Subject: Robot waiter for our rental fleet

We rent equipment to restaurants and event halls, and want a robot waiter in the figure of a waitress, about 1.6 m tall, with two trays held in front. It brings food from the kitchen, waits while guests help themselves, and goes home when a guest touches it. We plan on 200 a year.

It follows the 30 mm magnetic floor tape that we already lay and reads our 125 kHz cards beside the tables. Floors are level tile with ordinary joints, without ramps or sills, and often damp. It must pass a 600 mm gap between chairs and turn round on the spot in a 900 mm aisle. Fully loaded it should reach at least 0.6 m/s.

The upper tray carries 10 kg and the lower one 5 kg. Six of our 110 mm soup bowls must stand on the upper tray, and 150 mm side plates on the lower. Seated guests have to reach both, so keep the trays between 0.75 and 1.15 m above the floor.

It works an eight-hour shift at a mean draw of 50 W. Our depot chargers give 24 V at 3 A through a 16 mm three-pin round plug and must refill it overnight.

Customers treat rented machines roughly. Chairs and guests will bump it, soup will be spilt over it, and it is wiped down every night. It must not tip over when it starts or stops with full trays. It should stop for people in its way, and staff need an emergency stop that halts it within 0.5 m from full speed.

Two of our people lift it into a van, so it may weigh 55 kg at most. Our technician must be able to change the batteries at the customer's site with hand tools.

The designer's answer:

**What the restaurant asks of it**

The hard case is 15 kg held well ahead of a tall, narrow body. I plan for 40 kg empty and size drive and structure for 60 kg loaded, which leaves 5 kg for growth. The upper load sits 213 mm ahead of the body's axis and the lower one 246 mm. Together they move the centre of mass forward by (10 × 213 + 5 × 246) / 55 = 61 mm. Much of the base follows from that.

**Turning in the aisle**

Two driven wheels, 400 mm apart, steer by their difference in speed. Their axle lies 40 mm ahead of the body's axis. The tray corners then sweep a radius of 375 mm, a circle of 750 mm. With the axle 150 mm behind the body's axis the drives' weight would balance the trays better, but the same corners would sweep about 1,100 mm, too much for a 900 mm aisle.

The skirt is 496 mm wide at the hem. In a 600 mm gap that leaves 52 mm on each side for steering error.

**Keeping it upright**

Four 50 mm castors stand near the skirt, two ahead of the axle and two behind. The front pair hangs under one 10 mm steel plate of about 2.1 kg, low and far forward, which offsets part of the weight of batteries and ballast. Four acetal skids hang 6 mm above the floor and catch the body when it rocks fore or aft.

Two lithium iron phosphate blocks of 12.8 V and 24 Ah lie on the base plate behind the axle. They hold 2 × 12.8 × 24 = 614 Wh and a shift takes 50 W × 8 h = 400 Wh. Worn to 80 per cent, they still hold 491 Wh. Lead-acid blocks of the same size are rated at 480 Wh, give less when emptied in eight hours, and would fall short with age. They would also weigh 6 kg more, and that is weight I want at the bottom, so a steel block of 3 kg stands on the base plate on each side of the batteries. Recharging takes 400 / 25.6 / 3 = 5.2 h plus topping up.

**Grip on an uneven floor**

With four castors and two rigid drive wheels, a shallow hollow could take the load off a tyre. Each drive therefore slides 8 mm up and down on two steel posts in bronze bushes. Each spring is shortened by 13 mm at 2.9 N/mm, so it gives 38 N. Two springs and the drive's own weight put about 94 N on each tyre. After 1 mm of rise, TPE buffers add 80 N/mm per wheel, so the wheel props the body when it leans sideways.

Starting at 0.5 m/s² takes 60 × 0.5 = 30 N, plus about 12 N of rolling drag. Shared by two wheels of 63.5 mm radius, that is 1.3 N m each. The gearmotors are rated at 2.7 N m and 110 rpm. On 127 mm wheels that gives 0.73 m/s.

Each wheel has its own axle in two 6201 bearings, so the gearhead carries no weight. If a leaning robot puts 300 N on one wheel, 25 mm outside the outer bearing's middle, the 12 mm axle sees 7.5 N m, or 44 N/mm². The outer bearing sees 300 × 40 / 15 = 800 N, and a 6201 is rated at about 3,100 N standing and 7,000 N turning.

**Carrying the trays past the shell**

The shell could carry the arms, but it is cut open at the shoulders and for a screen, and it has to come off for service. A steel frame takes the load instead: hand plates, bent arm tubes, square shoulder bars, and a mast standing on the upper deck.

The payload bends the mast by 98 × 0.261 + 49 × 0.294 = 40 N m. In a 40 × 40 × 2 mm tube that is about 12 N/mm², and its top leans by about 2 mrad. Each arm tube, 22 × 2 mm, carries 22 N m of payload at its upper end, or 38 N/mm².

The arms are fixed. Guests unload the trays themselves, so joints would add play and serve no purpose. The bars slide into a slotted saddle that sets the arms level before their screws go in.

The upper tray holds a loose serving tray with a flat floor of 338 × 224 mm. Six bowls at 113 mm pitch take 336 × 223 mm.

**Shells for 200 a year**

The skirt, hatch, back cover and trays are open shapes, so they are vacuum formed in ABS. The skirt splits at its widest line, so front and back lift straight off their tools. Formed walls vary, and a 1 mm gap-filling glue line under the side panels takes up the spread.

Torso, head and sleeves are closed hollows and are rotationally moulded in PA6 with 3 mm walls. The forearms are moulded in ABS halves that close round the steel tube. Hands and speaker grille are small and intricate, and are printed in PA12. Metal brackets and decks are laser cut, and bent where they need it. The base plate is cut from 6 mm aluminium, and the drive housings are milled. Posts, axles and pillars are turned. The ballast is sawn from 70 mm square steel bar.

**Stopping for people**

Range sensors under the upper tray watch the room ahead of both trays. Three more look out under the hem, with one sonar in front and one behind. A jump in motor current also stops the robot. Normal braking at 1 m/s² takes 0.73² / 2 = 0.27 m.

The stop button on the back has two closed contacts. One drops the motor supply. The other puts the drivers to sleep and lays each motor on a 33 ohm resistor. I estimate 0.4 m from full speed. There is no holding brake, so staff can push a stopped robot aside slowly.

**Soup and cables**

The upper deck has no open hole and overhangs the main board and the motor drivers. Silicone closes the waist, and foam closes the top of the hatch and the back cover. The main cable runs down the mast and makes a drip loop before it reaches the boards. Motor leads have slack for the suspension. Each arm's leads are laid in before its forearm is closed.

**Building and servicing it**

The base is built first. Skirt, torso, arms, head and trays follow. At the customer's site, four screws free the hatch. The blocks, 154 mm wide together, slide out through a 160 mm opening after the strap and two clips come off. They work in series, so both are changed together, and both are fully charged first. For wheels or castors the whole upper body lifts off in one piece, after four plugs, four mast screws and four hem bolts.

**Check against the brief**

- Height: met, 1,600 mm.
- 600 mm gap: met, 496 mm.
- 900 mm aisle: met, 750 mm, or about 770 mm with the longer base.
- Tray heights: met, rims at 846 and 1,045 mm.
- Bowls and plates: met. The bowls fit as shown above, and two plates side by side take 300 × 150 mm of the lower tray's flat 325 × 219 mm.
- Payload of 10 and 5 kg: mast and arm tubes hold it by calculation. Even with all of it on one arm, the tube sees 2 × 38 = 76 N/mm², and S235 yields at 235. The frame's welds, the trays, the upper deck and the lower tray's glue are to be tested.
- Speed: met, 0.73 m/s at rated torque.
- Mass: planned at 40 kg. An item-by-item estimate is nearer 45 kg, which uses up the 5 kg left for growth. Both are under 55 kg, and the first robot must be weighed.
- Shift: met by calculation. It uses 65 per cent of the new blocks' capacity, and blocks worn to 80 per cent still hold 491 / 400 = 1.23 times what it takes. They cost more than lead-acid.
- Overnight charge: 5.2 h is short enough, but the match with the depot chargers has to be checked. They must end at 28 to 29.2 V, measured at the two blocks in series.
- Plug: the socket is 16 mm with three pins, but you still have to tell us the pin order of your chargers.
- Tape and cards: the tape sensor and the 125 kHz reader sit 22 mm above the floor. Whether they read your tape and cards from there, with the aluminium plate around them, is to be tested.
- Emergency stop within 0.5 m: estimated at 0.4 m, to be tested.
- Staying upright when bumped: not met, for the reason given under the weak spots.
- Stopping for people, rolling over tile joints, grip on damp tile, spills, damage from knocks and nightly wiping: to be tested.
- Tipping when starting and stopping: loaded, the rear castors should lift only at about 1.75 m/s², above the 1.1 m/s² of an emergency stop, the hardest braking used. To be tested.
- Going home at a touch: met, with a lit touch pad on each tray bracket.
- Battery change on site: met, through the 160 mm opening.
- 200 a year: the processes suit it. Not costed.

Weak spots remain. I estimate that 23 to 30 N backward at the shoulder rocks the empty robot onto its skids, and that about 56 N overturns it. A wider hem would take up room between chairs, so hem, rear castors and rear skids must move back instead, by about 100 mm. The hem's rear corners, then 185 mm to the side and 336 mm behind the axle, sweep 384 mm, which the aisle still allows. A longer base does little against a push from the side, so the push it then withstands both backward and sideways has to be worked out and tested, and more low ballast added if that is still too little. Longer base and added ballast may bring 55 − 45 = 10 kg at most, which would stretch the emergency stop to about 0.4 × 70 / 60 = 0.47 m, so the stop must be tested at the final weight. Starting 70 kg would take (35 + 14) × 0.0635 / 2 = 1.6 N m per wheel, under the rated 2.7, and a friction of 49 / 188 = 0.26. At 60 kg the tyres need a friction of 42 / 188 = 0.22 to start and about 0.29 for an emergency stop, so grease must be wiped off the route. Loaded and from rest, the castors climb only about 1 mm, so the tape must not cross a sill.

The model that follows still has the short base. Skirt, hatch, base plate and rear castors have to be redrawn together for the longer one before release: a falling robot could hurt a guest.

design.py (build123d, millimetres) builds the pieces and their assembly, and ends with product, the parts list, where each made piece names the folder of its shop programs. Its other words: bodies: what moves as one, the first standing still; joins: how the copies of a body hold; joints: a tree, each at 0 in the pose drawn; stops: copies that meet at the end of a range; rolls: how it runs on the floor; springs: their two ends; cables: drawn only; order: each copy with the way it comes from, and how far; show: about six seconds of the product at work; along: threaded on before the wire is fixed; bends: pressed aside as the other moves; carries: the load of its use; yearly: how many are made in a year; spec: the ratings, loads, sizes and flows of such a product; drives: what moves each axis; tools: tool points with their payload. Part 1 of 4:

FILE: design.py
"""Tape-guided waitress robot with two trays. It faces -y; +x is its left hand."""

import functools
import math

from build123d import *


# ---------------------------------------------------------------- skin
# A row of a skin is one level section: z, half width, y of the front, of the widest line and of the back,
# fullness (2 an ellipse, 5 nearly square) and how much the section narrows toward the front.
HEM, WAIST, NECK = 22, 1030, 1338  # heights above the floor
SKIRT_PARTING, PARTING_GAP = 45, 0.4
SKIRT = tuple((z, half, front, SKIRT_PARTING, back, 2.6, 0) for z, half, front, back in (
    (-10, 244, -297, 224), (140, 244, -296, 223), (300, 241, -284, 220), (455, 228, -249, 210), (600, 204, -199, 198),
    (730, 172, -147, 184), (835, 138, -98, 166), (915, 111, -67, 146), (975, 95, -39, 124), (1020, 89, -24, 111), (1055, 94, -20, 128)))
PANEL_SHEET, FRONT_SHEET, PANEL_WALL, BOND = 4, 5, 2.7, 0.1  # the sheet, that of the deep front, the wall as formed, and a close glue line
LAP, LAP_BAND = 1, 20  # gap-filling glue line under the side panels: it takes up the spread of the formed walls
BACK_HALF, SIDE_FROM = 125, 80  # x where the back ends under the sides, and where the sides begin
SEAM = ((-72, HEM - 10, 0), (-104, 470, 1300), (-20, 800, 600), (60, 932, 100), (130, 990, 0))  # y, z, radius
NECKLINE = ((-80, WAIST + 22, 0), (-44, 945, 56), (44, 945, 56), (80, WAIST + 22, 0))  # x, z, radius
GRILLE_Z, GRILLE_HOLE, GRILLE_RINGS = 978, 3, ((0, 1), (8, 6), (16, 12), (24, 12))  # radius and count of each ring
TONGUE_PROUD, TONGUE_RISE = 0.6, 4  # the tongue stands proud of the skirt, most at its lower edge
BUTTON_Z, KEY_Z, SONAR_Z = 915, 874, 219
BACK_SONAR_Z = 520
COVER = ((131, 842, 24), (112, 958, 12), (180, 958, 0), (180, 842, 0))  # y, z, radius: cover under the small of the back
COVER_SEAM, COVER_SCREW_AT = 0.8, (905, 137)  # z, degrees from the front
COVER_OPENING, COVER_LIFT, COVER_SEAL = ((76, 860, 14), (56, 942, 14)), 1.2, 6  # half of the outline: x, z, radius
HATCH_TOP, HATCH_LAP, HATCH_LIFT = 400, 24, 1.05  # the opening between the sides and under the back, for batteries and boards
HATCH_SCREW_ZS, HATCH_GRIP, HATCH_SCREW_TURN = (80, 370), 3.8, 158  # degrees from the front
HATCH_SEAL, WAIST_SEAL = 12, 6  # they keep spilt soup out of the joints that open upward
SUPPLY_Z, SUPPLY_TURNS = 460, (169, 180, 191)  # main breaker, charge breaker and charge socket
WAIST_SCREW_Z, WAIST_SCREWS = 1019, ((125, 4.5), (180, 4.1), (235, 4.5))  # degrees from the front, and the grip of skirt and nut head

TORSO = (  # z above the waist
    (-22, 85.5, -17, 45, 107, 2.6, 0), (4, 86, -18, 46, 108, 2.6, 0), (30, 95, -18, 50, 113, 3.2, 0.08), (65, 112, -18, 60, 121, 4.6, 0.18),
    (110, 123, -19, 72, 140, 6.5, 0.27), (158, 130, -22, 82, 159, 7, 0.29), (198, 134, -21, 86, 169, 7, 0.3), (228, 137, -5, 88, 173, 5, 0.26),
    (253, 133, 19, 92, 172, 3.2, 0.15), (273, 109, 38, 102, 169, 2.3, 0), (292, 75, 58, 114, 166, 2.1, 0), (309, 46, 78, 122, 166, 2, 0))
SHELL_WALL = 3
SHOULDER_FACE, SHOULDER_RING = 135, 43  # flat that the sleeve stands against
SCOOP = ((48, 60, 8), (62, 27, 24), (100, 33, 30), (150, 75, 0), (150, 106, 0), (95, 64, 70))  # x, z, radius: sunken rib accent
SCOOP_DEPTH = 1.8
SCREEN_AT, SCREEN_TILT, SCREEN_CUTOUT = (135, 183), 8, (156, 96)  # y, z of the touch screen, which looks up at a standing waiter
SCREEN_WELL, WELL_DRAFT = (182, 122, 10), 37  # floor and corner of the well that it lies in
STOP_AT, STOP_TILT = (127, 80), 15  # y, z of the stop button, which points up toward the hand that strikes it
STOP_BOSS, STOP_DISH, STOP_DRAFT = 19, 21, 25  # radii of its seat, which stands out of the back below and is sunk above
WAIST_OPENING, SHOULDER_HOLE, NECK_HOLE = (140, 84, 25), 44, 16
NECK_HOLE_Y, NECK_BOLTS = 14, (46, 20)  # cable way behind the neck's axis and screws of the spigot
NECK_BRACKET, NECK_SLOT = (62, 58, 105, 4), (12, 6.6)  # ties the torso to the shoulder bars

NECK_Y, NECK_D = 122, 78
NECK_SEAT = 44  # the neck is routed to the spigot's size this deep, whatever its wall
HEAD = (  # from the foot of the neck
    (0, 39, -39, 0, 39, 2, 0), (22, 39, -39, 0, 39, 2, 0), (43, 40, -41, 0, 39, 2, 0), (60, 49, -62, -3, 47, 2, 0), (81, 65, -77, -2, 67, 2.1, 0),
    (110, 80, -85, 3, 91, 2.2, 0), (141, 87, -90, 7, 104, 2.3, 0), (172, 88, -90, 9, 107, 2.3, 0), (203, 81, -83, 10, 101, 2.2, 0),
    (230, 64, -63, 11, 85, 2.1, 0), (250, 40, -34, 12, 58, 2, 0), (259, 20, -11, 12, 35, 2, 0), (262, 4, 7, 12, 17, 2, 0))
VISOR = ((0, 177, 130), (82, 195, 26), (72, 122, 72), (0, 69, 50))  # half of the outline: x, z, radius
VISOR_WALL, VISOR_SEAM = 1.8, 0.8
EYE_WINDOW = ((71, 174, 12), (63, 124, 24), (0, 100, 50))  # half of the opening in the visor's ledge, which passes the eye board
MAGNET_D, VISOR_MAGNET, HEAD_MAGNET, MAGNET_AT = 5, 1, 3, ((182, 35), (100, 27))  # lengths; z and degrees from the front of the pairs that hold the visor
SCARF = tuple((z, r, -r - 2, 0, r, 2, 0) for z, r in ((-16, 54), (-7, 57), (3, 54), (12, 49), (22, 51), (31, 48), (37, 45), (44, 47), (51, 45)))
KNOT_TURN, KNOT_PETALS = 25, 7

SHOULDER = Vector(171, 86, 1246)  # middle of the left shoulder
ARM_LEAN, ARM_YAW = 15, 7  # upper arm forward of plumb; forearm turned inward
FOREARM_Z, SLEEVE_LENGTH, CUFF_R = 1001, 124, 32
ARM_WALL, ARM_DRAFT, CUFF_LIP = 2.5, 0.05, (30, 10)  # draft in mm a mm; radius and length of the lip inside the sleeve
SLEEVE = tuple((z, r, -d, 0, d, 2.1, 0) for z, r, d in (
    (-SLEEVE_LENGTH - 4, 32, 32), (-90, 35, 35), (-52, 39, 39), (-18, 43, 43), (8, 44, 43), (26, 38, 35), (37, 27, 22), (41.5, 14, 11), (42.5, 3, 3)))
SLEEVE_BOSS, SLEEVE_HOLE, SHOULDER_SEAM = 40, 72, 1.5
# A row of a limb: y and z of its inner edge, y and z of its outer edge, half width, fullness.
WRIST_Y = -128
FOREARM = ((11, 1094, 72, 1078, 31, 2.1), (-1, 1062, 60, 1034, 30, 2.1), (-12, 1048, 43, 999, 30, 2.2), (-24, 1041, 10, 983, 30, 2.2),
           (-46, 1033, -36, 983, 30, 2.3), (-84, 1019, -82, 984, 31, 2.6), (WRIST_Y, 1017, WRIST_Y, 985, 33, 3))
THUMB = ((-58, 1015, -58, 993, 25, 3), (-82, 1014, -82, 993, 37, 3), (-102, 1013, -102, 994, 47, 3), (-114, 1012, -114, 995, 49, 3), (-121, 1010, -121, 997, 45, 3))
HAND = ((WRIST_Y - 0.3, 1024, WRIST_Y - 0.3, 984, 33, 3), (-170, 1036, -170, 983, 39, 3), (-218, 1038, -218, 984, 43, 3),
        (-262, 1034, -262, 989, 41, 3), (-292, 1028, -292, 997, 32, 2.6), (-306, 1022, -306, 1004, 18, 2.2))
HAND_OUTLET, PLUG_WAY = (106, -200, 997), 10  # hole that passes the plugs of the tray sensor and the pad

# ---------------------------------------------------------------- trays
UPPER_TRAY, UPPER_TRAY_Y, UPPER_TRAY_Z = (420, 306, 17, 34), -213, 1024  # length, width, depth, corner; z of the underside
LOWER_TRAY, LOWER_TRAY_Y, LOWER_TRAY_Z = (372, 266, 17, 32), -246, 826
SERVING_TRAY = (380, 266, 20, 30)
TRAY_SHEET, TRAY_RIM, TRAY_SLOPE, TRAY_COUNTERSINK = 4, 10, 30, 9.2
UPPER_WALL, LOWER_WALL = 3.7, 3.4  # as formed
SERVING_SHEET, SERVING_WALL, SERVING_RIM = 2, 1.8, 6
BRACKET_X, BRACKET_T, BRACKET_FLANGE = 187, 3, 44  # inner face of the web
BRACKET_SLANT, BRACKET_WEB = 18, 68
BRACKET_TOP, BRACKET_FOOT = (-316, -136), (-326, -154)  # y from, to
BRACKET_AT = (-197, 982)  # y, z of the middle of the web, behind the return pad
BRACKET_LIP = 849  # top of the foot, level with the lower tray's rim
PAD, PAD_SCREWS = (43, 76, 25), 48
RANGER, RANGER_AT = (38, 18, 12), (142, -330)
TRAY_WINDOW, TRAY_SENSOR_SCREW = (24, 8, -4), 13.5  # width, height and x of a tray sensor's window; x of the screw beside it
SENSOR_PLUG, MOTOR_PLUG, PLUG_IN = (7.8, 4.5, 7), (23.7, 8.5, 10.5), 4  # JST PH, 3 ways; JST VH, 6 ways of 10 A; their depth in the socket
HAND_PLATE, HAND_PLATE_AT = (84, 174, 4), (140, -219)
BUFFER, BUFFER_HOLES, BRACKET_HOLES = (20, 8), (-20, 64), (22, 36)  # holes from the hand plate's middle
BOWL, BOWL_PITCH = (110, 52), 113  # what it carries: diameter and height
DISH, DISH_AT, DISH_RISE, DISHES = (150, 17), (-80, -252), 6, 5
SPOON, SPOONS = (52, 10, 140), ((32, -184, 12), (86, -186, 6), (139, -176, 0))  # bowl, depth, handle; x, y, turn

# ---------------------------------------------------------------- frame
PLATE_Z, PLATE_T = 24, 6
PLATE_TOP = PLATE_Z + PLATE_T
PLATE = ((124, -284, 130), (218, -124, 250), (238, 20, 250), (229, 145, 70), (175, 197, 90), (100, 216, 150))  # half of the outline: x, y, radius
CASTOR_AT, CASTOR_ROOM = ((106, -223, 30), (155, 158, 145)), 86  # x, y and turn of the left pair, as far out as they can swing inside the skirt
BRIDGE_T, BRIDGE_FOOT, BRIDGE_WIDTH, BRIDGE_LEG = 5, 22, 62, 34
CARRIER, CARRIER_T = ((102, -272, 50), (147, -241, 50), (168, -200, 30), (168, -171, 14), (120, -171, 30), (60, -190, 30)), 10  # half of the front castors' plate; low and far ahead, it balances the batteries
CARRIER_PILLARS, CARRIER_STUD = ((154, -185), (-154, -185), (0, -246)), 22
SKID_AT, SKID_D, SKID_GAP, SKID_WEB = ((58, -272), (72, 203)), 18, 6, 10.5  # left pair; they meet the floor, SKID_GAP under them, before the robot can overturn
PILLAR_AF, PILLAR_L, PILLAR_STUD, PILLAR_TAP = 16, 190, 16, 18
DECK, DECK_Y, PILLAR_X, PILLAR_ROWS = (264, 248), -16, 112, (-118, 76)
MIDDLE_T, TOP_T, TOP_LIP, TOP_EAVES = 2, 4, 26, 12
MIDDLE_Z = PLATE_TOP + PILLAR_L
TOP_Z = MIDDLE_Z + MIDDLE_T + PILLAR_L
GROMMET, BUSHING = (25, 19, 31, 2), (20, 16, 24, 2)  # hole, bore, outside, flange
TAB, TAB_HOLE, TAB_TURNS = (20, 32, 50, 2), 22, (54, 93)  # width, foot, height, sheet; from the heel; degrees from the front
TAB_SAGS = (0.21, 0.14)  # the curved skirt bears on a tab's edges
CLIP, CLIP_HOLE, CLIP_SLOT, SIDE_CLIP_Y = (30, 27, 22, 2), 16, (10, 5.5), 30
BATTERY, BATTERY_AT = (181, 77, 167), (38.5, 85)  # lithium iron phosphate block, 12.8 V 24 Ah; the two lie lengthwise and slide out backward
BALLAST, BALLAST_AT, BALLAST_PITCH = (78, 70, 70), (165, 64), 40  # steel, 3 kg each side: the weight that the blocks save against lead-acid; x and y of the left one, and between its screws
STRAP_Y, STRAP_T, STRAP_H, STRAP_ARCH, ROD_PITCH, ROD_L = 143, 15, 20, (24, 10), 172, 215  # the strap is an insulator; it lies over all four leads, and behind where they rise
TERMINAL_D, TERMINAL_STEP, BOOT = 12, 12, (11.6, 16, 20)  # the boot stretches over the terminal
FUSE_HOLDER, FUSE_X = (32, 14, 12), 33
LEAD_X, LEAD_RISE_Y = 3.5, 120  # the fused leads run forward through the strap's arch, and all rise between strap and deck
TOE_SENSOR_AT, TOE_BUSHING_AT = (188, -123), (143, -118)  # range sensors that look ahead under the hem, for feet and chair legs
NOSE_SENSOR_Y, NOSE_BUSHING_AT = -272, (-34, -232)  # a third one, between them
TAPE_SENSOR, TAPE_Y, CARD_READER, CARD_Y, SENSOR_Z = (160, 24, 22), -138, (64, 36, 20), -92, 22  # underside 22 over the floor
MAST, MAST_WALL, MAST_TOP, FOOT, FOOT_BOLTS, HEAVY_T = 40, 2, 1228, 104, 76, 8
STUB, STUB_FROM, STUB_HOLES, STUB_HOLE_D = 20, 6, (18, 46), 7  # square bar
YOKE, YOKE_Z = (128, 84), 1230
SADDLE, SADDLE_PLAY, SADDLE_LEAD = (116, 40), 0.5, 2  # the bars slide into its two slots and lie on their lower faces, which set the shoulders level
MAST_Y = SHOULDER.Y - STUB / 2 - HEAVY_T - MAST / 2
CORE_D, CORE_WALL, CORE_BEND, CORE_TOP, CORE_REACH = 22, 2, 44, 34, 250  # the tube ends CORE_TOP under the shoulder
ARM_HEAD, FLANGE, SHOULDER_BOLTS = (32, 110), (32, 68, 6), 48
SHOULDER_DOWELS = ((-10, 14), (10, -14))  # they set the hands level; their holes are cut in jigs after welding
SPIGOT_D, SPIGOT_BORE, SPIGOT_H, SPIGOT_FLOOR, NECK_SCREW_Z = 71, 61, 26, 8, 17
EYE_BRACKET, EYE_BRACKET_Y, EYE_STANDOFF = (36, 24, 166, 3), -23, 30

# ---------------------------------------------------------------- drives
# Places along the axle are measured from the robot's middle plane.
AXLE_Y, TRACK, WHEEL_D, WHEEL_W, HUB_L = -40, 400, 127, 30, 24
TREAD, SIPES = (2, 2, 10), 30  # width, depth and pitch of the two grooves; cross grooves in each shoulder
END_WASHER = (5.5, 18, 3)
TRAVEL = 8  # suspension, each way
MOTOR_X, MOTOR_PLATE, MOTOR_PLATE_HOLES = 139, (72, 45, 4), (56, 28)
MOTOR_DOWELS = ((28, 0), (-28, 0))  # they centre the motor plate on the bearings, and the plate centres the gearhead by its boss
HOUSING_X, HOUSING = MOTOR_X + MOTOR_PLATE[2], (40, 114, 45)
CHAMBER, LIP_D, LIP_T, HOUSING_TAP = (40, 7), 27, 3, 10
BEARING, SPACER_L = (12, 32, 10), 5  # 6201-2RS
BEARING_X = HOUSING_X + HOUSING[0] - LIP_T - 2 * BEARING[2] - SPACER_L
GROOVE = (33.7, 1.3)  # DIN 472, bore 32
COLLAR, STEP_D, AXLE_L, SET_SCREW_AT = (22, 9), 17, 64, 4.5
AXLE_X = BEARING_X - COLLAR[1] - 2
SEAT_D, HUB_SEAT_D, SHAFT_BORE, END_TAP = 12.01, 11.97, (8.02, 19), 12
KEY, KEY_AT, KEYWAY_DEPTH = (4, 16), 52, 2.5  # DIN 6885 A
POST_D, POST_L, POST_STUD, POST_TAP, POST_PITCH = 11.92, 103, 24, 16, 88
PILOT, POST_FLATS = (9, 5), (6, 6)  # a post's foot stands in a reamed hole; a spanner holds it by the end of its stud
POST_X = HOUSING_X + HOUSING[0] / 2
BUSH, FOOT_WASHER = (12, 16, 20), (6.4, 17, 3)
BUMP = (24, 3)  # rubber washer under the housing
SPRING_D, SPRING_WIRE, SPRING_COILS, SPRING_FITTED, SPRING_FREE = 26, 2, 4, 45, 58  # 2.9 N/mm, 38 N each: 94 N on a tyre, and 71 N in a dip of 4 mm
CAP_D, CAP_T, CAP_SPIGOT, CAP_SLEEVE, CAP_SETTING = 27, 7, (21, 4), 14.4, 2  # the post's nut sets the spring's length, and can follow the tyre's wear by CAP_SETTING
ROLL_BUFFER = (14, 19, 40)  # 40 N/mm; the housing meets it after 1 mm, so that a wheel props the body when it leans that way
HOUSING_TOP = WHEEL_D / 2 + HOUSING[2] / 2

# ---------------------------------------------------------------- boards
BOARD_T, BOARD_Z = 2, MIDDLE_Z + 8
MAIN_BOARD, MAIN_AT, MAIN_HOLES = (170, 116), (0, 46), (160, 106)
MAIN_PLUGS = {"right battery": (-66, 48), "left battery": (-46, 48), "panel": (-24, 48), "trunk": (14, 48), "sonar": (48, 48), "back sonar": (64, 48),
              "left power": (-66, -22), "right power": (-66, -44), "right drive": (-38, -48), "left drive": (-11, -48), "tape": (12, -48), "card": (29, -48),
              "right toe": (45, -48), "left toe": (60, -48), "middle toe": (74, -33), "radio": (74, -14), "voice": (74, 14)}
DRIVER_BOARD, DRIVER_AT, DRIVER_HOLES = (90, 60), (70, -70), (82, 52)
DRIVER_PLUGS = {"power": (20, 22), "signal": (-38, 0), "motor": (0, -22)}
WAIST_BOARD, WAIST_BOARD_Z, WAIST_HOLES, WAIST_STANDOFF = (70, 80), 900, (24, 70), 10  # on the mast, behind the back cover
WAIST_PLUGS = {"trunk": (0, -24), "eyes": (-24, -8), "speaker": (-6, -8), "button": (18, -8), "screen": (-17, 9), "stop": (17, 9), "left arm": (-17, 24), "right arm": (17, 24)}
EYE_BOARD, EYE_Z, EYE_HOLES, EYE_PLUG = (114, 42), 150, 28, (-35, -13)
EYE_X, EYE_R, EYE_LEDS = 34, 21, 6  # each eye is an arch of red LEDs
MODULE, RADIO_AT, VOICE_AT = (50, 34, 16), (-108, 10), (108, 10)

# ---------------------------------------------------------------- standard parts
PITCH = {3: 0.5, 4: 0.7, 5: 0.8, 6: 1, 8: 1.25}
TAP_DRILL = {3: 2.5, 4: 3.3, 5: 4.2, 6: 5, 8: 6.8}
DOWEL, TIGHT, SLIP = (4, 12), -0.02, 0.02  # ISO 2338: tight in one piece, a slip fit in the other
DOWEL_SLOT, DOWEL_LEAD = (5.2, 4.06), 0.4  # the second dowel of a pair enters a slot that points at the first; hole and slot are chamfered
HEADS = {"ISO4762": {4: (7, 4, 3), 5: (8.5, 5, 4), 6: (10, 6, 5), 8: (13, 8, 6)}, "ISO7380": {4: (7.6, 2.2, 2.5), 5: (9.5, 2.75, 3), 6: (10.5, 3.3, 4), 8: (14, 4.4, 5)},
         "ISO10642": {4: (8.96, 2.48, 2.5)}, "ISO4026": {5: (5, 0, 2.5)}, "ISO7045": {3: (5.6, 2.4, 3)}, "TAPPING": {2.9: (5.5, 2.4, 3)}}  # head diameter, height, drive


# ---------------------------------------------------------------- planetary gear motor, 42 mm, 51 to 1, with encoder
MOTOR_D = 42  # gearbox diameter
MOTOR_MOTOR = 41.8  # motor diameter
MOTOR_GEAR = 50  # gearbox length, longer with each stage
MOTOR_CAN = 67  # motor length behind it
MOTOR_ENC = 14  # encoder's length behind the motor, without its plug; 0 without one
MOTOR_SHAFT = 8  # shaft diameter
MOTOR_FLAT = 7  # shaft thickness at the flat
MOTOR_CUT = 16  # length of the flat
MOTOR_E = 22  # shaft length from the front face
MOTOR_BOSS = 25  # centring boss diameter
MOTOR_BH = 2.5  # centring boss height
MOTOR_PCD = 32  # bolt circle
MOTOR_N = 4  # tapped holes
MOTOR_MS = 4  # thread of the holes
MOTOR_DEEP = 8  # depth of the holes
MOTOR_SOCKET = Pos(MOTOR_D / 2 + 3, 0, -MOTOR_GEAR - MOTOR_CAN - MOTOR_ENC / 2) * Plane.YZ.location  # its mouth, on the side of the encoder's cap


def make_motor_gearbox():
    with BuildPart() as box:
        with Locations((0, 0, -MOTOR_GEAR / 2)):
            Cylinder(MOTOR_D / 2, MOTOR_GEAR)
        chamfer(box.edges(), 0.4)
        with BuildSketch(Plane.XY.offset(-MOTOR_DEEP - 1), Plane.XY.offset(2 - MOTOR_GEAR)):
            Circle(MOTOR_D / 2)
            Circle(MOTOR_D / 2 - 0.4, mode=Mode.SUBTRACT)
        extrude(amount=0.5, mode=Mode.SUBTRACT)  # joints of front cover, ring gear and motor flange
        with Locations((0, 0, MOTOR_BH / 2)):
            Cylinder(MOTOR_BOSS / 2, MOTOR_BH)
        with PolarLocations(MOTOR_PCD / 2, MOTOR_N, 45):
            Cylinder(MOTOR_MS / 2, 2 * MOTOR_DEEP, mode=Mode.SUBTRACT)
        Cylinder(MOTOR_SHAFT / 2 + 0.1, 2 * MOTOR_DEEP, mode=Mode.SUBTRACT)
    return box.part


def make_motor_motor():
    end = -MOTOR_GEAR - MOTOR_CAN
    with BuildPart() as motor:
        with Locations((0, 0, end + MOTOR_CAN / 2)):
            Cylinder(MOTOR_MOTOR / 2, MOTOR_CAN)
        fillet(motor.edges().group_by(Axis.Z)[0], MOTOR_MOTOR * 0.03)
        with Locations((0, 0, end + MOTOR_CAN * 0.45)):
            Cylinder(MOTOR_MOTOR / 2 + 0.08, MOTOR_CAN * 0.6)  # flux ring rolled round the can
        if MOTOR_ENC:
            with Locations((0, 0, end - MOTOR_ENC / 2)):
                Cylinder(MOTOR_MOTOR * 0.45, MOTOR_ENC)  # encoder under its cap
            with Locations(MOTOR_SOCKET * Pos(0, 0, -6)):
                Box(MOTOR_PLUG[0] + 2, MOTOR_PLUG[1] + 2, 12)
            add(MOTOR_SOCKET * make_plug(MOTOR_PLUG), mode=Mode.SUBTRACT)
        else:
            with Locations((0, 0, end - 1)):
                Cylinder(MOTOR_MOTOR * 0.16, 2)  # rear bearing
            with Locations((MOTOR_MOTOR * 0.33, 0, end - 2.5), (-MOTOR_MOTOR * 0.33, 0, end - 2.5)):
                Box(0.5, MOTOR_MOTOR * 0.09, 7)  # terminals
    return motor.part


def make_motor_shaft():
    with BuildPart() as shaft:
        with Locations((0, 0, (MOTOR_E - MOTOR_DEEP) / 2)):
            Cylinder(MOTOR_SHAFT / 2, MOTOR_E + MOTOR_DEEP)
        chamfer(shaft.edges().group_by(Axis.Z)[-1], 0.4)
        with Locations((MOTOR_FLAT, 0, MOTOR_E - MOTOR_CUT / 2)):
            Box(MOTOR_SHAFT, MOTOR_SHAFT, MOTOR_CUT, mode=Mode.SUBTRACT)  # the flat
    return shaft.part


# ---------------------------------------------------------------- swivel castor 50, with short trail
CASTOR_D = 50  # wheel diameter
CASTOR_W = 20  # tread width
CASTOR_H = 70  # total height, floor to plate top
CASTOR_PL = 60  # plate length
CASTOR_PW = 60  # plate width
CASTOR_PT = 2  # plate thickness
CASTOR_HX = 48  # bolt holes apart, along the plate's length
CASTOR_HY = 48  # bolt holes apart, along its width
CASTOR_HOLE = 6.2  # bolt hole
CASTOR_OFF = 15  # axle behind the swivel axis
CASTOR_HUB = 25  # hub length, between the fork's legs
CASTOR_AXLE = 6  # axle bolt
CASTOR_T = 2  # fork sheet thickness
CASTOR_RACE = 40  # diameter of the swivel bearing
CASTOR_RH = 8  # height of the swivel bearing


def make_castor_plate():
    with BuildPart() as plate:
        with Locations((0, 0, -CASTOR_PT / 2)):
            Box(CASTOR_PL, CASTOR_PW, CASTOR_PT)
        fillet(plate.edges().filter_by(Axis.Z), 2.5 * CASTOR_PT)
        with GridLocations(CASTOR_HX, CASTOR_HY, 2, 2):
            Hole(CASTOR_HOLE / 2)
        with Locations((0, 0, -CASTOR_PT)):  # upper ball race
            Cone(0.36 * CASTOR_RACE, 0.46 * CASTOR_RACE, 0.45 * CASTOR_RH, rotation=(180, 0, 0), align=(Align.CENTER, Align.CENTER, Align.MIN))
        floor = CASTOR_PT + CASTOR_RH + CASTOR_T
        with Locations((0, 0, -floor / 2 - 0.2)):  # king pin, riveted under the fork
            Cylinder(CASTOR_AXLE / 2 + 1, floor + 0.4 - CASTOR_PT)
        with Locations((0, 0, -floor - 0.2)):
            Cone(0.8 * CASTOR_AXLE + 1, 0.6 * CASTOR_AXLE, 0.3 * CASTOR_AXLE, rotation=(180, 0, 0), align=(Align.CENTER, Align.CENTER, Align.MIN))
        Cylinder(0.8 * CASTOR_AXLE, CASTOR_PT, mode=Mode.SUBTRACT)  # the pin's head lies sunk in the plate
    return plate.part


def make_castor_fork():
    top, axle = -CASTOR_PT - CASTOR_RH, CASTOR_D / 2 - CASTOR_H
    with BuildPart() as fork:
        with BuildSketch(Plane.YZ):  # bent sheet: a crown and two legs
            with Locations((0, top - CASTOR_H)):
                RectangleRounded(CASTOR_HUB + 2 * CASTOR_T, 2 * CASTOR_H, 2.5 * CASTOR_T)
                RectangleRounded(CASTOR_HUB, 2 * CASTOR_H - 2 * CASTOR_T, 1.5 * CASTOR_T, mode=Mode.SUBTRACT)
        extrude(amount=2 * CASTOR_D, both=True)
        with BuildSketch(Plane.XZ):  # outline from the side
            with Locations((-CASTOR_OFF, axle)):
                Circle(1.3 * CASTOR_AXLE)
            with Locations((0, top - CASTOR_RH / 2)):
                Rectangle(CASTOR_RACE, CASTOR_RH)
            make_hull()
        extrude(amount=CASTOR_D, both=True, mode=Mode.INTERSECT)
        with Locations((0, 0, top)):  # lower ball race
            Cone(CASTOR_RACE / 2, 0.46 * CASTOR_RACE, 0.5 * CASTOR_RH, align=(Align.CENTER, Align.CENTER, Align.MIN))
        with Locations((0, 0, top)):
            Cylinder(CASTOR_AXLE / 2 + 1.1, 3 * CASTOR_RH, mode=Mode.SUBTRACT)
        with Locations(Location((-CASTOR_OFF, 0, axle), (90, 0, 0))):
            Cylinder(CASTOR_AXLE / 2, CASTOR_HUB + 2 * CASTOR_T + 1.6 * CASTOR_AXLE)
        for side in (-1, 1):  # bolt head and nut
            with BuildSketch(Plane((-CASTOR_OFF, side * (CASTOR_HUB / 2 + CASTOR_T), axle), (1, 0, 0), (0, side, 0))):
                RegularPolygon(0.8 * CASTOR_AXLE, 6, major_radius=False)
            extrude(amount=0.65 * CASTOR_AXLE)
    return fork.part


def make_castor_wheel():
    with BuildPart() as wheel:
        with Locations(Location((-CASTOR_OFF, 0, CASTOR_D / 2 - CASTOR_H), (90, 0, 0))):
            Cylinder(CASTOR_D / 2, CASTOR_W)
        fillet(wheel.edges().filter_by(GeomType.CIRCLE), 0.16 * CASTOR_W)
        for side in (-1, 1):
            with Locations(Location((-CASTOR_OFF, side * CASTOR_W / 2, CASTOR_D / 2 - CASTOR_H), (90, 0, 0))):
                Cylinder(0.38 * CASTOR_D, 0.06 * CASTOR_W, mode=Mode.SUBTRACT)  # the rim lies in from the tread
                Cylinder(0.33 * CASTOR_D, 0.6 * CASTOR_W, mode=Mode.SUBTRACT)
        with Locations(Location((-CASTOR_OFF, 0, CASTOR_D / 2 - CASTOR_H), (90, 0, 0))):
            Cylinder(0.9 * CASTOR_AXLE + 2, CASTOR_HUB - 0.4)
            Cylinder(CASTOR_AXLE / 2 + 0.1, 2 * CASTOR_HUB, mode=Mode.SUBTRACT)
    return wheel.part


# ---------------------------------------------------------------- circlip DIN 472
CIRCLIP_T = 1.2  # ring thickness
CIRCLIP_LUG = 5.4  # height of the lugs, across the ring
CIRCLIP_B = 3.2  # ring's width opposite the gap
CIRCLIP_HOLE = 2.5  # plier holes
CIRCLIP_GROOVE = 33.7  # groove diameter
CIRCLIP_GAP = 6.6  # gap between the lugs, fitted


def make_circlip_ring():
    outer = CIRCLIP_GROOVE / 2  # it presses on the groove's floor
    reach, across = outer - CIRCLIP_LUG + CIRCLIP_HOLE, CIRCLIP_GAP / 2 + CIRCLIP_HOLE  # a plier hole from the middle of the ring, and of the gap
    turn = math.asin(across / reach)
    with BuildPart() as ring:
        with BuildSketch() as flat:
            Circle(outer + CIRCLIP_B)
            with Locations((0, -0.2 * CIRCLIP_B)):
                Circle(outer - 0.8 * CIRCLIP_B, mode=Mode.SUBTRACT)  # off centre: the ring thins towards its lugs
            with Locations(Location((0, 0, 0), (0, 0, math.degrees(turn)))):
                with Locations((-CIRCLIP_GAP / 4, -outer)):
                    Rectangle(2 * CIRCLIP_HOLE + CIRCLIP_GAP / 2, 2 * CIRCLIP_LUG)
            mirror(about=Plane.YZ)
            Circle(outer, mode=Mode.INTERSECT)
            Rectangle(CIRCLIP_GAP, 2 * outer, align=(Align.CENTER, Align.MAX), mode=Mode.SUBTRACT)
            fillet(flat.vertices(), 0.2 * CIRCLIP_B)
            with Locations(*[(side * across, -reach * math.cos(turn)) for side in (-1, 1)]):
                Circle(CIRCLIP_HOLE / 2, mode=Mode.SUBTRACT)  # for the pliers
        extrude(amount=CIRCLIP_T)
    return ring.part


# ---------------------------------------------------------------- loudspeaker 52
SPEAKER_W = 52  # frame's width, both ways
SPEAKER_DEEP = 32  # depth behind the flange
SPEAKER_CUT = 48  # cut-out
SPEAKER_PITCH = 42  # between the screw holes, both ways
SPEAKER_HOLE = 3.4  # screw hole
SPEAKER_TRAY = 18  # basket depth
SPEAKER_MAG = 40  # magnet diameter
SPEAKER_MAG_T = 8  # magnet thickness
SPEAKER_MAG_ID = 20  # magnet's hole
SPEAKER_PLATE = 3  # thickness of each steel plate at the magnet


def make_speaker_frame():
    a, b = SPEAKER_CUT / 2 - 1.5, min(SPEAKER_MAG / 2 + 3, SPEAKER_CUT / 2 - 2)
    with BuildPart() as frame:
        with BuildSketch(Plane.XZ):  # 0.8 mm sheet, pressed to a bowl
            with BuildLine():
                Polyline((0, -SPEAKER_TRAY), (b, -SPEAKER_TRAY), (a + 0.9, 0), (a + 0.9, 0.8), (a, 0.8), (b - 0.9, -SPEAKER_TRAY + 0.8), (0, -SPEAKER_TRAY + 0.8), close=True)
            make_face()
        revolve(axis=Axis.Z)
        with PolarLocations((a + b) / 2, 4):
            with Locations((0, 0, -SPEAKER_TRAY * 0.48)):
                Box(12, SPEAKER_CUT * 0.42, SPEAKER_TRAY * 0.5, mode=Mode.SUBTRACT)  # windows behind the cone
        with BuildSketch():
            with BuildSketch(mode=Mode.PRIVATE) as rounds:
                Circle(SPEAKER_W / 2)
                with GridLocations(SPEAKER_PITCH, SPEAKER_PITCH, 2, 2):
                    Circle(SPEAKER_HOLE)
            make_hull(rounds.sketch.edges())
            Circle(a, mode=Mode.SUBTRACT)
            with GridLocations(SPEAKER_PITCH, SPEAKER_PITCH, 2, 2):
                Circle(SPEAKER_HOLE / 2, mode=Mode.SUBTRACT)
        extrude(amount=0.8)
        with Locations((0, 0, -SPEAKER_TRAY), (0, 0, -SPEAKER_TRAY - SPEAKER_PLATE - SPEAKER_MAG_T)):
            Cylinder(SPEAKER_MAG / 2 - 1, SPEAKER_PLATE, align=(Align.CENTER, Align.CENTER, Align.MAX))
        with Locations((0, 0, -SPEAKER_TRAY)):
            Cylinder(SPEAKER_MAG_ID / 2 - 2, SPEAKER_DEEP - SPEAKER_TRAY, align=(Align.CENTER, Align.CENTER, Align.MAX))  # the pole
    return frame.part


def make_speaker_magnet():
    with BuildPart() as magnet:
        with Locations((0, 0, -SPEAKER_TRAY - SPEAKER_PLATE)):
            Cylinder(SPEAKER_MAG / 2, SPEAKER_MAG_T, align=(Align.CENTER, Align.CENTER, Align.MAX))
            Cylinder(SPEAKER_MAG_ID / 2, SPEAKER_MAG_T, align=(Align.CENTER, Align.CENTER, Align.MAX), mode=Mode.SUBTRACT)
        chamfer(magnet.edges().filter_by(GeomType.CIRCLE), 0.5)
    return magnet.part


def make_speaker_cone():
    a, c, low, roll = SPEAKER_CUT / 2 - 1.5, SPEAKER_MAG_ID / 2 - 1.4, -SPEAKER_TRAY + 2.5, 0.08 * SPEAKER_W
    with BuildPart() as cone:
        with BuildSketch(Plane.XZ):  # edge, half-round roll, cone and dust cap: one curve drawn twice, 0.4 mm apart
            with BuildLine():
                for z in (0.8, 1.2):
                    Line((a + 1.5, z), (a - 0.5, z))
                    ThreePointArc((a - 0.5, z), (a - 0.5 - roll / 2, z + 0.35 * roll), (a - 0.5 - roll, z))
                    Line((a - 0.5 - roll, z), (c, low + z))
                    ThreePointArc((c, low + z), (c / 2, low + z + 0.26 * c), (0, low + z + 0.35 * c))
                Line((a + 1.5, 0.8), (a + 1.5, 1.2))
                Line((0, low + 0.35 * c + 0.8), (0, low + 0.35 * c + 1.2))
            make_face()
        revolve(axis=Axis.Z)
        with BuildSketch(Plane.XY.offset(0.8)):  # the card ring that holds the edge down
            Circle(SPEAKER_W / 2 - 0.5)
            Circle(a + 0.5, mode=Mode.SUBTRACT)
            with GridLocations(SPEAKER_PITCH, SPEAKER_PITCH, 2, 2):
                Circle(SPEAKER_HOLE, mode=Mode.SUBTRACT)
        extrude(amount=1.2)
    return cone.part


def make_speaker_terminals():
    inner = SPEAKER_MAG / 2 - 0.9
    long = min(SPEAKER_CUT / 2 - 0.8, SPEAKER_MAG / 2 + 8) - inner  # so that the tags pass the cut-out
    with BuildPart() as terminals:
        with Locations((0, -inner, -SPEAKER_TRAY)):
            Box(10, 2.8, 1, align=(Align.CENTER, Align.MAX, Align.MAX))  # fibre board under the bowl's floor
        with Locations((-3, -inner, -SPEAKER_TRAY - 1), (3, -inner, -SPEAKER_TRAY - 1)):
            Box(2.4, long, 0.5, align=(Align.CENTER, Align.MAX, Align.MAX))
    return terminals.part


# ---------------------------------------------------------------- ring-lit push button 22
BUTTON_BARREL = 22  # barrel thread, major diameter
BUTTON_HEAD = 25  # head diameter
BUTTON_HEAD_H = 2.2  # head height
BUTTON_BUTTON = 17  # button diameter
BUTTON_RAISE = 0.3  # how far the button stands above the head
BUTTON_TRAVEL = 3  # button travel
BUTTON_THREAD_L = 16  # threaded length behind the panel's front
BUTTON_DEPTH = 30  # depth behind the panel's front, without the tabs
BUTTON_TABS = [[-5.5, 0], [0, 0], [5.5, 0], [0, -5.5], [0, 5.5]]  # tabs' places, x and y
BUTTON_TAB_L = 7  # tab length
BUTTON_NUT = 25  # nut across flats
BUTTON_PANEL = 2  # panel thickness for which the nut is drawn
BUTTON_RING = [19.4]  # diameter of the light ring, on lit sizes


def make_button_body():
    with BuildPart() as body:
        with Locations((0, 0, BUTTON_HEAD_H / 2)):
            Cylinder(BUTTON_HEAD / 2, BUTTON_HEAD_H)
        chamfer(body.edges().sort_by(Axis.Z)[-1], 0.8)
        with Locations((0, 0, -BUTTON_THREAD_L / 2)):
            Cylinder(BUTTON_BARREL / 2, BUTTON_THREAD_L)
        with Locations((0, 0, -BUTTON_DEPTH / 2)):
            Cylinder(BUTTON_BARREL / 2 - 1, BUTTON_DEPTH)  # plastic switch block
        with Locations(*[(x, y, -BUTTON_DEPTH - BUTTON_TAB_L / 2) for x, y in BUTTON_TABS]):
            Box(0.5, 2.2 if BUTTON_BARREL < 14 else 2.8, BUTTON_TAB_L)
        with Locations(*[Location((x, y, -BUTTON_DEPTH - BUTTON_TAB_L + 2), (0, 90, 0)) for x, y in BUTTON_TABS]):
            Cylinder(0.6, 1, mode=Mode.SUBTRACT)
        for ring in BUTTON_RING:  # light ring round the button
            with Locations((0, 0, BUTTON_HEAD_H)):
                Cylinder(ring / 2, 0.5, mode=Mode.SUBTRACT)
        with Locations((0, 0, BUTTON_HEAD_H - 2.6 - BUTTON_TRAVEL)):
            Cylinder(BUTTON_BUTTON / 2 + 0.1, 9, align=(Align.CENTER, Align.CENTER, Align.MIN), mode=Mode.SUBTRACT)
    return body.part


def make_button_button():
    with BuildPart() as button:
        with Locations((0, 0, BUTTON_HEAD_H - 2.5)):
            Cylinder(BUTTON_BUTTON / 2, 2.5 + BUTTON_RAISE, align=(Align.CENTER, Align.CENTER, Align.MIN))
        fillet(button.edges().sort_by(Axis.Z)[-1], 0.25)
    return button.part


def make_button_nut():
    with BuildPart() as nut:
        with BuildSketch(Plane.XY.offset(-BUTTON_PANEL)):
            RegularPolygon(BUTTON_NUT / 2, 6, major_radius=False)
            Circle(BUTTON_BARREL / 2 + 0.04, mode=Mode.SUBTRACT)
        extrude(amount=-3)
    return nut.part


# ---------------------------------------------------------------- key switch 22
KEY_BEZEL = 30  # bezel diameter
KEY_RIM = 9  # bezel height above the panel
KEY_FACE = 19  # diameter of the turning part in the bezel
KEY_TALL = 42  # highest point above the panel
KEY_DRAWN = 45
KEY_PANEL = 2  # panel thickness that the nut is drawn for
KEY_TABS = 10  # between the two solder tabs
KEY_DEPTH = 38  # depth behind the panel's front, with the tabs


def make_key_head():
    with BuildPart() as head:
        with Locations((0, 0, KEY_RIM / 2)):
            Cylinder(KEY_BEZEL / 2, KEY_RIM)
        chamfer(head.edges().group_by(Axis.Z)[-1], 1.5)
        with Locations((0, 0, -8)):
            Cylinder(11, 16)  # M22 barrel through the panel
        with Locations((0, 11.5, -0.4 * KEY_PANEL)):
            Box(3, 2.4, 0.8 * KEY_PANEL)  # lug that sits in the hole's notch
        with Locations((0, 0, KEY_RIM / 2 + 1)):
            Cylinder(KEY_FACE / 2 + 0.15, KEY_RIM - 2, mode=Mode.SUBTRACT)  # pocket for the turning part
        with Locations((0, 0, -23)):
            Cylinder(9.5, 14)  # contact chamber
        with Locations(*[(0, side * KEY_TABS / 2, 4 - KEY_DEPTH) for side in (1, -1)]):
            Box(4.8, 0.8, 8)
    return head.part


def make_key_nut():
    with BuildPart() as nut:
        with Locations((0, 0, -KEY_PANEL - 2.5)):
            Cylinder(14.3, 5)
            Cylinder(11, 5, mode=Mode.SUBTRACT)
            with PolarLocations(14.6, 12):
                Cylinder(1.2, 5, mode=Mode.SUBTRACT)  # grips for the ring spanner
    return nut.part


def make_key_lock():
    with BuildPart() as lock:
        with Locations((0, 0, KEY_RIM / 2 + 1.75)):
            Cylinder(KEY_FACE / 2, KEY_RIM - 0.5)
        chamfer(lock.edges().group_by(Axis.Z)[-1], 0.6)
        with Locations((0, 0, (KEY_RIM + KEY_TALL) / 2 - 6)):
            Box(2, 8, KEY_TALL - KEY_RIM - 12)  # the key's blade
        with BuildSketch(Plane.YZ):
            with Locations((0, KEY_TALL - 10)):
                RectangleRounded(24, 20, 7)
            with Locations((0, KEY_TALL - 5)):
                Circle(2.5, mode=Mode.SUBTRACT)  # for a key ring
        extrude(amount=1, both=True)
    return lock.part.rotate(Axis.Z, KEY_DRAWN)


# ---------------------------------------------------------------- emergency stop 22
STOP_D = 22  # threaded body in the hole
STOP_COLLAR = 29.5  # collar diameter
STOP_COLLAR_H = 11  # collar height
STOP_HEAD = 40  # mushroom head diameter
STOP_HEAD_H = 19  # head height
STOP_RISE = 39  # head's top above the panel, without a key
STOP_TRAVEL = 5  # travel to the latch
STOP_KEY_D = 0  # lock barrel in the head, 0 for twist release
STOP_PANEL = 2  # panel thickness that it is drawn for
STOP_MAX_PANEL = 5  # thickest panel
STOP_NUT = 29  # fixing ring diameter
STOP_NUT_H = 6  # fixing ring height
STOP_DEEP = 47  # depth behind the panel's front, without solder tabs
STOP_BLOCK_W = 10  # width of one contact block
STOP_BLOCK_L = 38  # length of the contact blocks
STOP_BLOCKS = 2  # contact blocks side by side
STOP_SCREW = 5.5  # head of a terminal screw, turned from behind (0: solder tabs)
STOP_TERM_W = 0  # solder tab's width (0: screw terminals)
STOP_TERM_T = 0  # solder tab's thickness
STOP_TERM_L = 0  # solder tab's length


def make_stop_body():
    with BuildPart() as body:
        Cylinder(STOP_COLLAR / 2, STOP_COLLAR_H, align=(Align.CENTER, Align.CENTER, Align.MIN))
        fillet(body.edges().group_by(Axis.Z)[-1], 1.2)
        Cylinder(STOP_D / 2, STOP_MAX_PANEL + STOP_NUT_H + 2, rotation=(180, 0, 0), align=(Align.CENTER, Align.CENTER, Align.MIN))
        with Locations((0, 0, STOP_COLLAR_H)):
            Cylinder(0.41 * STOP_D + 0.15, 2 * STOP_TRAVEL + 2, mode=Mode.SUBTRACT)  # the head's stem slides here
    return body.part


def make_stop_head():
    with BuildPart() as head:
        with Locations((0, 0, STOP_RISE - STOP_HEAD_H / 2)):
            Cylinder(STOP_HEAD / 2, STOP_HEAD_H)
        fillet(head.edges().group_by(Axis.Z)[-1], 0.5 * STOP_HEAD_H)
        fillet(head.edges().group_by(Axis.Z)[0], 1.5)
        with Locations((0, 0, STOP_COLLAR_H - 0.8)):
            Cylinder(0.41 * STOP_D, STOP_RISE - STOP_COLLAR_H - 2, align=(Align.CENTER, Align.CENTER, Align.MIN))
        if STOP_KEY_D:
            with Locations((0, 0, STOP_RISE - 1)):
                Cylinder(STOP_KEY_D / 2, 5, align=(Align.CENTER, Align.CENTER, Align.MIN))
            with Locations((0, 0, STOP_RISE + 4)):
                Box(2, 0.55 * STOP_KEY_D, 6, mode=Mode.SUBTRACT)  # keyway
        else:
            with BuildSketch(Plane.XY.offset(STOP_RISE)):  # arrows that show the way to turn
                for a in (0, 120, 240):
                    SlotArc(CenterArc((0, 0), 0.19 * STOP_HEAD, a, 60), 0.035 * STOP_HEAD)
                    with Locations(Location((0.19 * STOP_HEAD * math.cos(math.radians(a)), 0.19 * STOP_HEAD * math.sin(math.radians(a)), 0), (0, 0, a + 30))):
                        RegularPolygon(0.07 * STOP_HEAD, 3)
            extrude(amount=-0.7, mode=Mode.SUBTRACT)
    return head.part


def make_stop_nut():
    with BuildPart() as nut:
        with Locations((0, 0, -STOP_PANEL - STOP_NUT_H / 2)):
            Cylinder(STOP_NUT / 2, STOP_NUT_H)
            with PolarLocations(STOP_NUT / 2, 12):
                Cylinder(0.05 * STOP_NUT, STOP_NUT_H, mode=Mode.SUBTRACT)
            Cylinder(STOP_D / 2, STOP_NUT_H, mode=Mode.SUBTRACT)
    return nut.part


def make_stop_contacts():
    top = -STOP_MAX_PANEL - STOP_NUT_H - 2
    with BuildPart() as contacts:
        with Locations((0, 0, top - 3)):
            Box(STOP_COLLAR, STOP_COLLAR, 6)  # coupling on the body's end
        fillet(contacts.edges().filter_by(Axis.Z), 2)
        with Locations((0, 0, (top - 6 - STOP_DEEP) / 2)):
            with GridLocations(STOP_BLOCK_W, 0, STOP_BLOCKS, 1):
                Box(STOP_BLOCK_W - 0.3, STOP_BLOCK_L, STOP_DEEP + top - 6)
        if STOP_SCREW:
            with GridLocations(STOP_BLOCK_W, STOP_BLOCK_L, STOP_BLOCKS, 2):
                with Locations((0, 0, 8 - STOP_DEEP)):
                    Box(4.5, 12, 4.5, mode=Mode.SUBTRACT)  # the wire goes in at the block's end
            with GridLocations(STOP_BLOCK_W, STOP_BLOCK_L - 10, STOP_BLOCKS, 2):
                with Locations((0, 0, -STOP_DEEP)):
                    Cylinder(STOP_SCREW / 2 + 0.5, 6, mode=Mode.SUBTRACT)
                with Locations((0, 0, 2.2 - STOP_DEEP)):
                    Cylinder(STOP_SCREW / 2, 2.4)  # terminal screw, sunk
                with Locations((0, 0, 1 - STOP_DEEP)):
                    Box(STOP_SCREW, 1, 1.6, mode=Mode.SUBTRACT)
        else:
            with Locations((0, 0, -STOP_DEEP - STOP_TERM_L / 2)):
                with GridLocations(STOP_BLOCK_W, STOP_BLOCK_L - 1.6 * STOP_TERM_W, STOP_BLOCKS, 2):
                    Box(STOP_TERM_W, STOP_TERM_T, STOP_TERM_L)
    return contacts.part


# ---------------------------------------------------------------- charge socket GX16
SOCKET_RING = 3  # pins on the circle
SOCKET_MID = 0  # pins in the middle, 0 or 1
SOCKET_PC = 7.6  # pins' circle
SOCKET_PIND = 2  # pin diameter
SOCKET_THREAD = 16  # thread, pitch 1 mm
SOCKET_FRONT = 11.5  # from the panel's back to the front end
SOCKET_FLANGE = 19  # flange diameter
SOCKET_FT = 2.5  # flange thickness
SOCKET_REAR = 16  # diameter behind the flange
SOCKET_BACK = 7.5  # from the panel's back to the insert's end
SOCKET_CUP = 4.5  # length of the solder cups
SOCKET_L = 23.5  # length overall
SOCKET_INSIDE = 13.2  # bore for the plug
SOCKET_NUT = 18  # nut across flats
SOCKET_NUTT = 2  # nut thickness

def make_socket_shell():
    with BuildPart() as shell:
        with BuildSketch(Plane.XY.offset(-SOCKET_BACK)):
            Circle(SOCKET_REAR / 2)
        extrude(amount=SOCKET_BACK)
        with BuildSketch(Plane.XY.offset(-SOCKET_FT)):
            Circle(SOCKET_FLANGE / 2)
        extrude(amount=SOCKET_FT)
        with BuildSketch():
            Circle(SOCKET_THREAD / 2)
        extrude(amount=SOCKET_FRONT)
        chamfer(shell.faces().sort_by(Axis.Z)[-1].edges(), 0.4)
        Cylinder(SOCKET_INSIDE / 2, 3 * SOCKET_L, mode=Mode.SUBTRACT)
        with Locations((0, SOCKET_INSIDE / 2, 0)):  # the slot for the plug's key
            Box(2.2, 1.2, SOCKET_FRONT + 1, align=(Align.CENTER, Align.CENTER, Align.MIN), mode=Mode.SUBTRACT)
    return shell.part


def make_socket_insert():
    with BuildPart() as insert:
        with Locations((0, 0, -SOCKET_BACK)):
            Cylinder(SOCKET_INSIDE / 2 - 0.03, SOCKET_BACK + 1, align=(Align.CENTER, Align.CENTER, Align.MIN))
        with PolarLocations(SOCKET_PC / 2, SOCKET_RING, start_angle=90 + 180 / SOCKET_RING):
            Cylinder(SOCKET_PIND / 2 + 0.03, 3 * SOCKET_L, mode=Mode.SUBTRACT)
        if SOCKET_MID:
            Cylinder(SOCKET_PIND / 2 + 0.03, 3 * SOCKET_L, mode=Mode.SUBTRACT)
    return insert.part


def make_socket_pins():
    with BuildPart() as pins:
        with BuildSketch(Plane.XY.offset(-SOCKET_BACK - SOCKET_CUP)) as ends:
            with PolarLocations(SOCKET_PC / 2, SOCKET_RING, start_angle=90 + 180 / SOCKET_RING):
                Circle(SOCKET_PIND / 2)
            if SOCKET_MID:
                Circle(SOCKET_PIND / 2)
        extrude(amount=SOCKET_L - 2)
        chamfer(pins.faces().group_by(Axis.Z)[-1].edges(), 0.2 * SOCKET_PIND)
        with BuildSketch(Plane.XY.offset(-SOCKET_BACK - SOCKET_CUP)):  # hollow ends for the solder
            with PolarLocations(SOCKET_PC / 2, SOCKET_RING, start_angle=90 + 180 / SOCKET_RING):
                Circle(0.32 * SOCKET_PIND)
            if SOCKET_MID:
                Circle(0.32 * SOCKET_PIND)
        extrude(amount=SOCKET_CUP - 0.5, mode=Mode.SUBTRACT)
    return pins.part


def make_socket_nut():
    with BuildPart() as nut:
        with BuildSketch(Plane.XY.offset(2)):
            RegularPolygon(SOCKET_NUT / 2, 6, major_radius=False)
            Circle(SOCKET_THREAD / 2 + 0.04, mode=Mode.SUBTRACT)
        extrude(amount=SOCKET_NUTT)
    return nut.part


# ---------------------------------------------------------------- blind rivet nut M4
RIVET_D = 4  # thread
RIVET_BODY = 5.9  # body diameter
RIVET_HEAD = 9  # head diameter
RIVET_HT = 1  # head thickness
RIVET_L = 11  # whole length before setting
RIVET_TL = 4.5  # threaded length, at the far end
RIVET_NECK = 4.7  # bore of the thin-walled neck


def make_rivet_nut():
    with BuildPart() as nut:
        Cylinder(RIVET_HEAD / 2, RIVET_HT, align=(Align.CENTER, Align.CENTER, Align.MIN))
        Cylinder(RIVET_BODY / 2, RIVET_L - RIVET_HT, align=(Align.CENTER, Align.CENTER, Align.MAX))
        chamfer(nut.faces().sort_by(Axis.Z)[0].edges(), 0.4)
        with Locations((0, 0, (RIVET_HT - RIVET_L) / 2 - 0.3)):
            with PolarLocations(RIVET_BODY / 2, 24):  # straight knurl
                Box(0.3, 0.06 * RIVET_BODY, RIVET_L - RIVET_HT - 0.6, mode=Mode.SUBTRACT)
        Cylinder(RIVET_D / 2, 3 * RIVET_L, mode=Mode.SUBTRACT)
        with Locations((0, 0, RIVET_HT - RIVET_L + RIVET_TL)):  # the neck that folds
            Cylinder(RIVET_NECK / 2, RIVET_L, align=(Align.CENTER, Align.CENTER, Align.MIN), mode=Mode.SUBTRACT)
    return nut.part


# ================================================================ sculpted shapes
@functools.cache
def curvatures(rows):
    bend = [[0.0] * len(rows[0]) for _ in rows]
    for _ in range(30):
        for k in range(1, len(rows) - 1):
            bend[k] = [(6 * (a - 2 * b + c) - p - q) / 4 for a, b, c, p, q in zip(*rows[k - 1:k + 2], bend[k - 1], bend[k + 1])]
    return bend


def between(rows, t):
    """The row at t (0 is the first, 1 the second), on a fair curve through all rows."""
    k = min(max(int(t), 0), len(rows) - 2)
    u, bend = t - k, curvatures(rows)
    return [(1 - u) * a + u * b - u * (1 - u) * ((2 - u) * p + (1 + u) * q) / 6 for a, b, p, q in zip(rows[k], rows[k + 1], bend[k], bend[k + 1])]


def oval(turn, full):
    """A point of the unit section, turn degrees from its front: (across, ahead)."""
    s, c = math.sin(math.radians(turn)), math.cos(math.radians(turn))
    r = (abs(s) ** full + abs(c) ** full) ** (-1 / full)
    return r * s, r * c


def on_skin(rows, t, turn):
    z, half, front, wide, back, full, narrow = between(rows, t)
    across, ahead = oval(turn, min(full, 2.2) + max(full - 2.2, 0) * (0.65 + 0.35 * math.cos(math.radians(turn))))
    return Vector(half * across * (1 - narrow * max(ahead, 0) ** 2), wide - ahead * ((back - front) / 2 + (wide - (front + back) / 2) * ahead), z)


def under_skin(rows, t, turn, depth):
    """The point that lies depth under the skin, and the skin's outward normal."""
    p = on_skin(rows, t, turn)
    normal = ((on_skin(rows, t, turn + 0.01) - p) * 1000).cross((on_skin(rows, t + 0.0001, turn) - p) * 1000).normalized()
    return p - normal * depth, normal


def level(rows, z, turn, depth, t):
    """The t near the one given at which the layer depth under the skin reaches z."""
    for _ in range(5):
        t += (z - under_skin(rows, t, turn, depth)[0].Z) * 0.01 / (between(rows, t + 0.01)[0] - between(rows, t)[0])
    return t


def seat(rows, z, turn, depth=0):
    """A place on the skin for a fitting: its z points out of the shell, its y up."""
    p, normal = under_skin(rows, level(rows, z, turn, 0, sum(r[0] < z for r in rows) - 0.5), turn, depth)
    return Plane(p, x_dir=Vector(0, 0, 1).cross(normal), z_dir=normal).location


def loop(points):
    return Edge.make_spline(points, periodic=True, parameters=list(range(len(points) + 1)))


def ring(points):
    return Face(Wire([loop(points)]))


@functools.cache
def skin(rows, depth=0, around=32):
    """The solid inside a skin, or inside the layer that lies depth under it."""
    turns, sections = [180 + 360 * k / around for k in range(around)], []
    for t in (k / 2 for k in range(2 * len(rows) - 1)):
        z = sum(under_skin(rows, t, a, depth)[0].Z for a in turns) / around
        points = [under_skin(rows, level(rows, z, a, depth, t) if depth else t, a, depth)[0] for a in turns]
        sections.append(ring([(p.X, p.Y, z) for p in points]))
    with BuildPart() as body:
        loft(sections)
    return body.part


def outline(corners):
    """A flat face through corners (u, v, radius)."""
    with BuildSketch() as sketch:
        Polygon(*[c[:2] for c in corners], align=None)
        for u, v, radius in corners:
            if radius:
                fillet(sketch.vertices().sort_by_distance((u, v, 0))[0], radius)
    face = sketch.face()
    return face if face.normal_at().Z > 0 else -face


def both_sides(half):
    """The corners of a symmetric outline from those of its +x half."""
    return (*half, *[(-u, v, r) for u, v, r in reversed(half) if u])


def prism(face, plane, start, end, grow=0):
    """A flat face, grown all round, swept along the plane's normal from start to end."""
    with BuildPart() as body:
        with BuildSketch(plane.offset(start)):
            add(face)
            if grow:
                offset(amount=grow)
        extrude(amount=end - start, dir=plane.z_dir)
    return body.part


def slab(x=(-600, 600), y=(-600, 600), z=(-200, 1700)):
    return Solid.make_box(x[1] - x[0], y[1] - y[0], z[1] - z[0], Plane((x[0], y[0], z[0])))


def recess(rows, window, deep, wall, way, around=32):
    """What a recess takes from a skin inside a window; or, with a wall, from the room behind it, where the wall slopes out from under its floor."""
    if not wall:
        return window - skin(rows, deep, around)
    floor = (skin(rows, deep, around) & window).faces().filter_by(GeomType.BSPLINE).sort_by(SortBy.AREA)[-1]
    edge, slope, high, low = floor.outer_wire().positions([k / 96 for k in range(96)]), math.sqrt(wall ** 2 - (wall - deep) ** 2) / deep, [], []
    middle = sum(edge, Vector()) / len(edge)
    hand = math.copysign(1, sum((a - middle).cross(b - middle).dot(way) for a, b in zip(edge, edge[1:])))
    for before, p, after in zip(edge[-1:] + edge, edge, edge[1:] + edge[:1]):
        normal = floor.normal_at(p)
        out = (after - before).cross(normal).normalized() * hand
        high.append(p + out * (0.6 + slope * (deep + 0.5)) - normal * (wall - deep - 0.5))
        low.append(p + out * (0.6 - slope * 0.5) - normal * (wall + 0.5))
    outside, inside = [p + way * (200 - p.dot(way)) for p in high], [(p + middle - way * (p + middle).dot(way)) / 2 for p in low]
    return Solid.make_loft([Wire([loop(points)]) for points in (outside, high, low, inside)], ruled=True) - skin(rows, deep + wall, around)


def polar(radius, count, start=0):
    return [(radius * math.cos(math.radians(start + 360 * k / count)), radius * math.sin(math.radians(start + 360 * k / count))) for k in range(count)]


def grid(length, width):
    return [(u * length / 2, v * width / 2) for u in (1, -1) for v in (-1, 1)]


# The left arm lies in the plane through its upper arm and its forearm.
ARM_UP = Vector(0, math.sin(math.radians(ARM_LEAN)), math.cos(math.radians(ARM_LEAN)))
ARM_AHEAD = Vector(-math.sin(math.radians(ARM_YAW)), -math.cos(math.radians(ARM_YAW)), 0)
ELBOW = SHOULDER - ARM_UP * ((SHOULDER.Z - FOREARM_Z) / ARM_UP.Z)
ARM_OUT = ARM_UP.cross(ARM_AHEAD).normalized()
CUFF = SHOULDER - ARM_UP * SLEEVE_LENGTH
ARM = Plane(ELBOW, x_dir=ARM_AHEAD, z_dir=-ARM_OUT)


def in_arm(y, z):
    """The point of the arm's plane at y and z, in that plane's coordinates."""
    y, z = y - ELBOW.Y, z - ELBOW.Z
    return ARM.to_local_coords(ELBOW + Vector(-(ARM_OUT.Y * y + ARM_OUT.Z * z) / ARM_OUT.X, y, z))


def limb(rows, wall=0, first=0, last=0, halved=True):
    """The solid through a limb's rows, or the room inside it; first and last shorten it by that part of a row. A half stands on z = 0, with draft."""
    sections, count = [], 2 * len(rows) - 2
    for k in range(count + 1):
        y0, z0, y1, z1, half, full = between(rows, first + (len(rows) - 1 - first - last) * k / count)
        inner, outer = in_arm(y0, z0), in_arm(y1, z1)
        middle, way = (inner + outer) / 2, (inner - outer).normalized()
        deep, side = way * ((inner - middle).length - wall), Vector(0, 0, half - wall)
        if halved:
            side += way.cross(side) * ARM_DRAFT * ((k == 0) - (k == count))
            points = [middle + side * u + deep * v * (1 - ARM_DRAFT * u) for u, v in (oval(10 * j, full) for j in range(19))]
            sections.append(Face(Wire([Edge.make_spline(points, parameters=list(range(19))), Edge.make_line(points[-1], points[0])])))
        else:
            sections.append(ring([middle + side * u + deep * v for u, v in (oval(15 * j, full) for j in range(24))]))
    with BuildPart() as body:
        loft(sections)
    return body.part
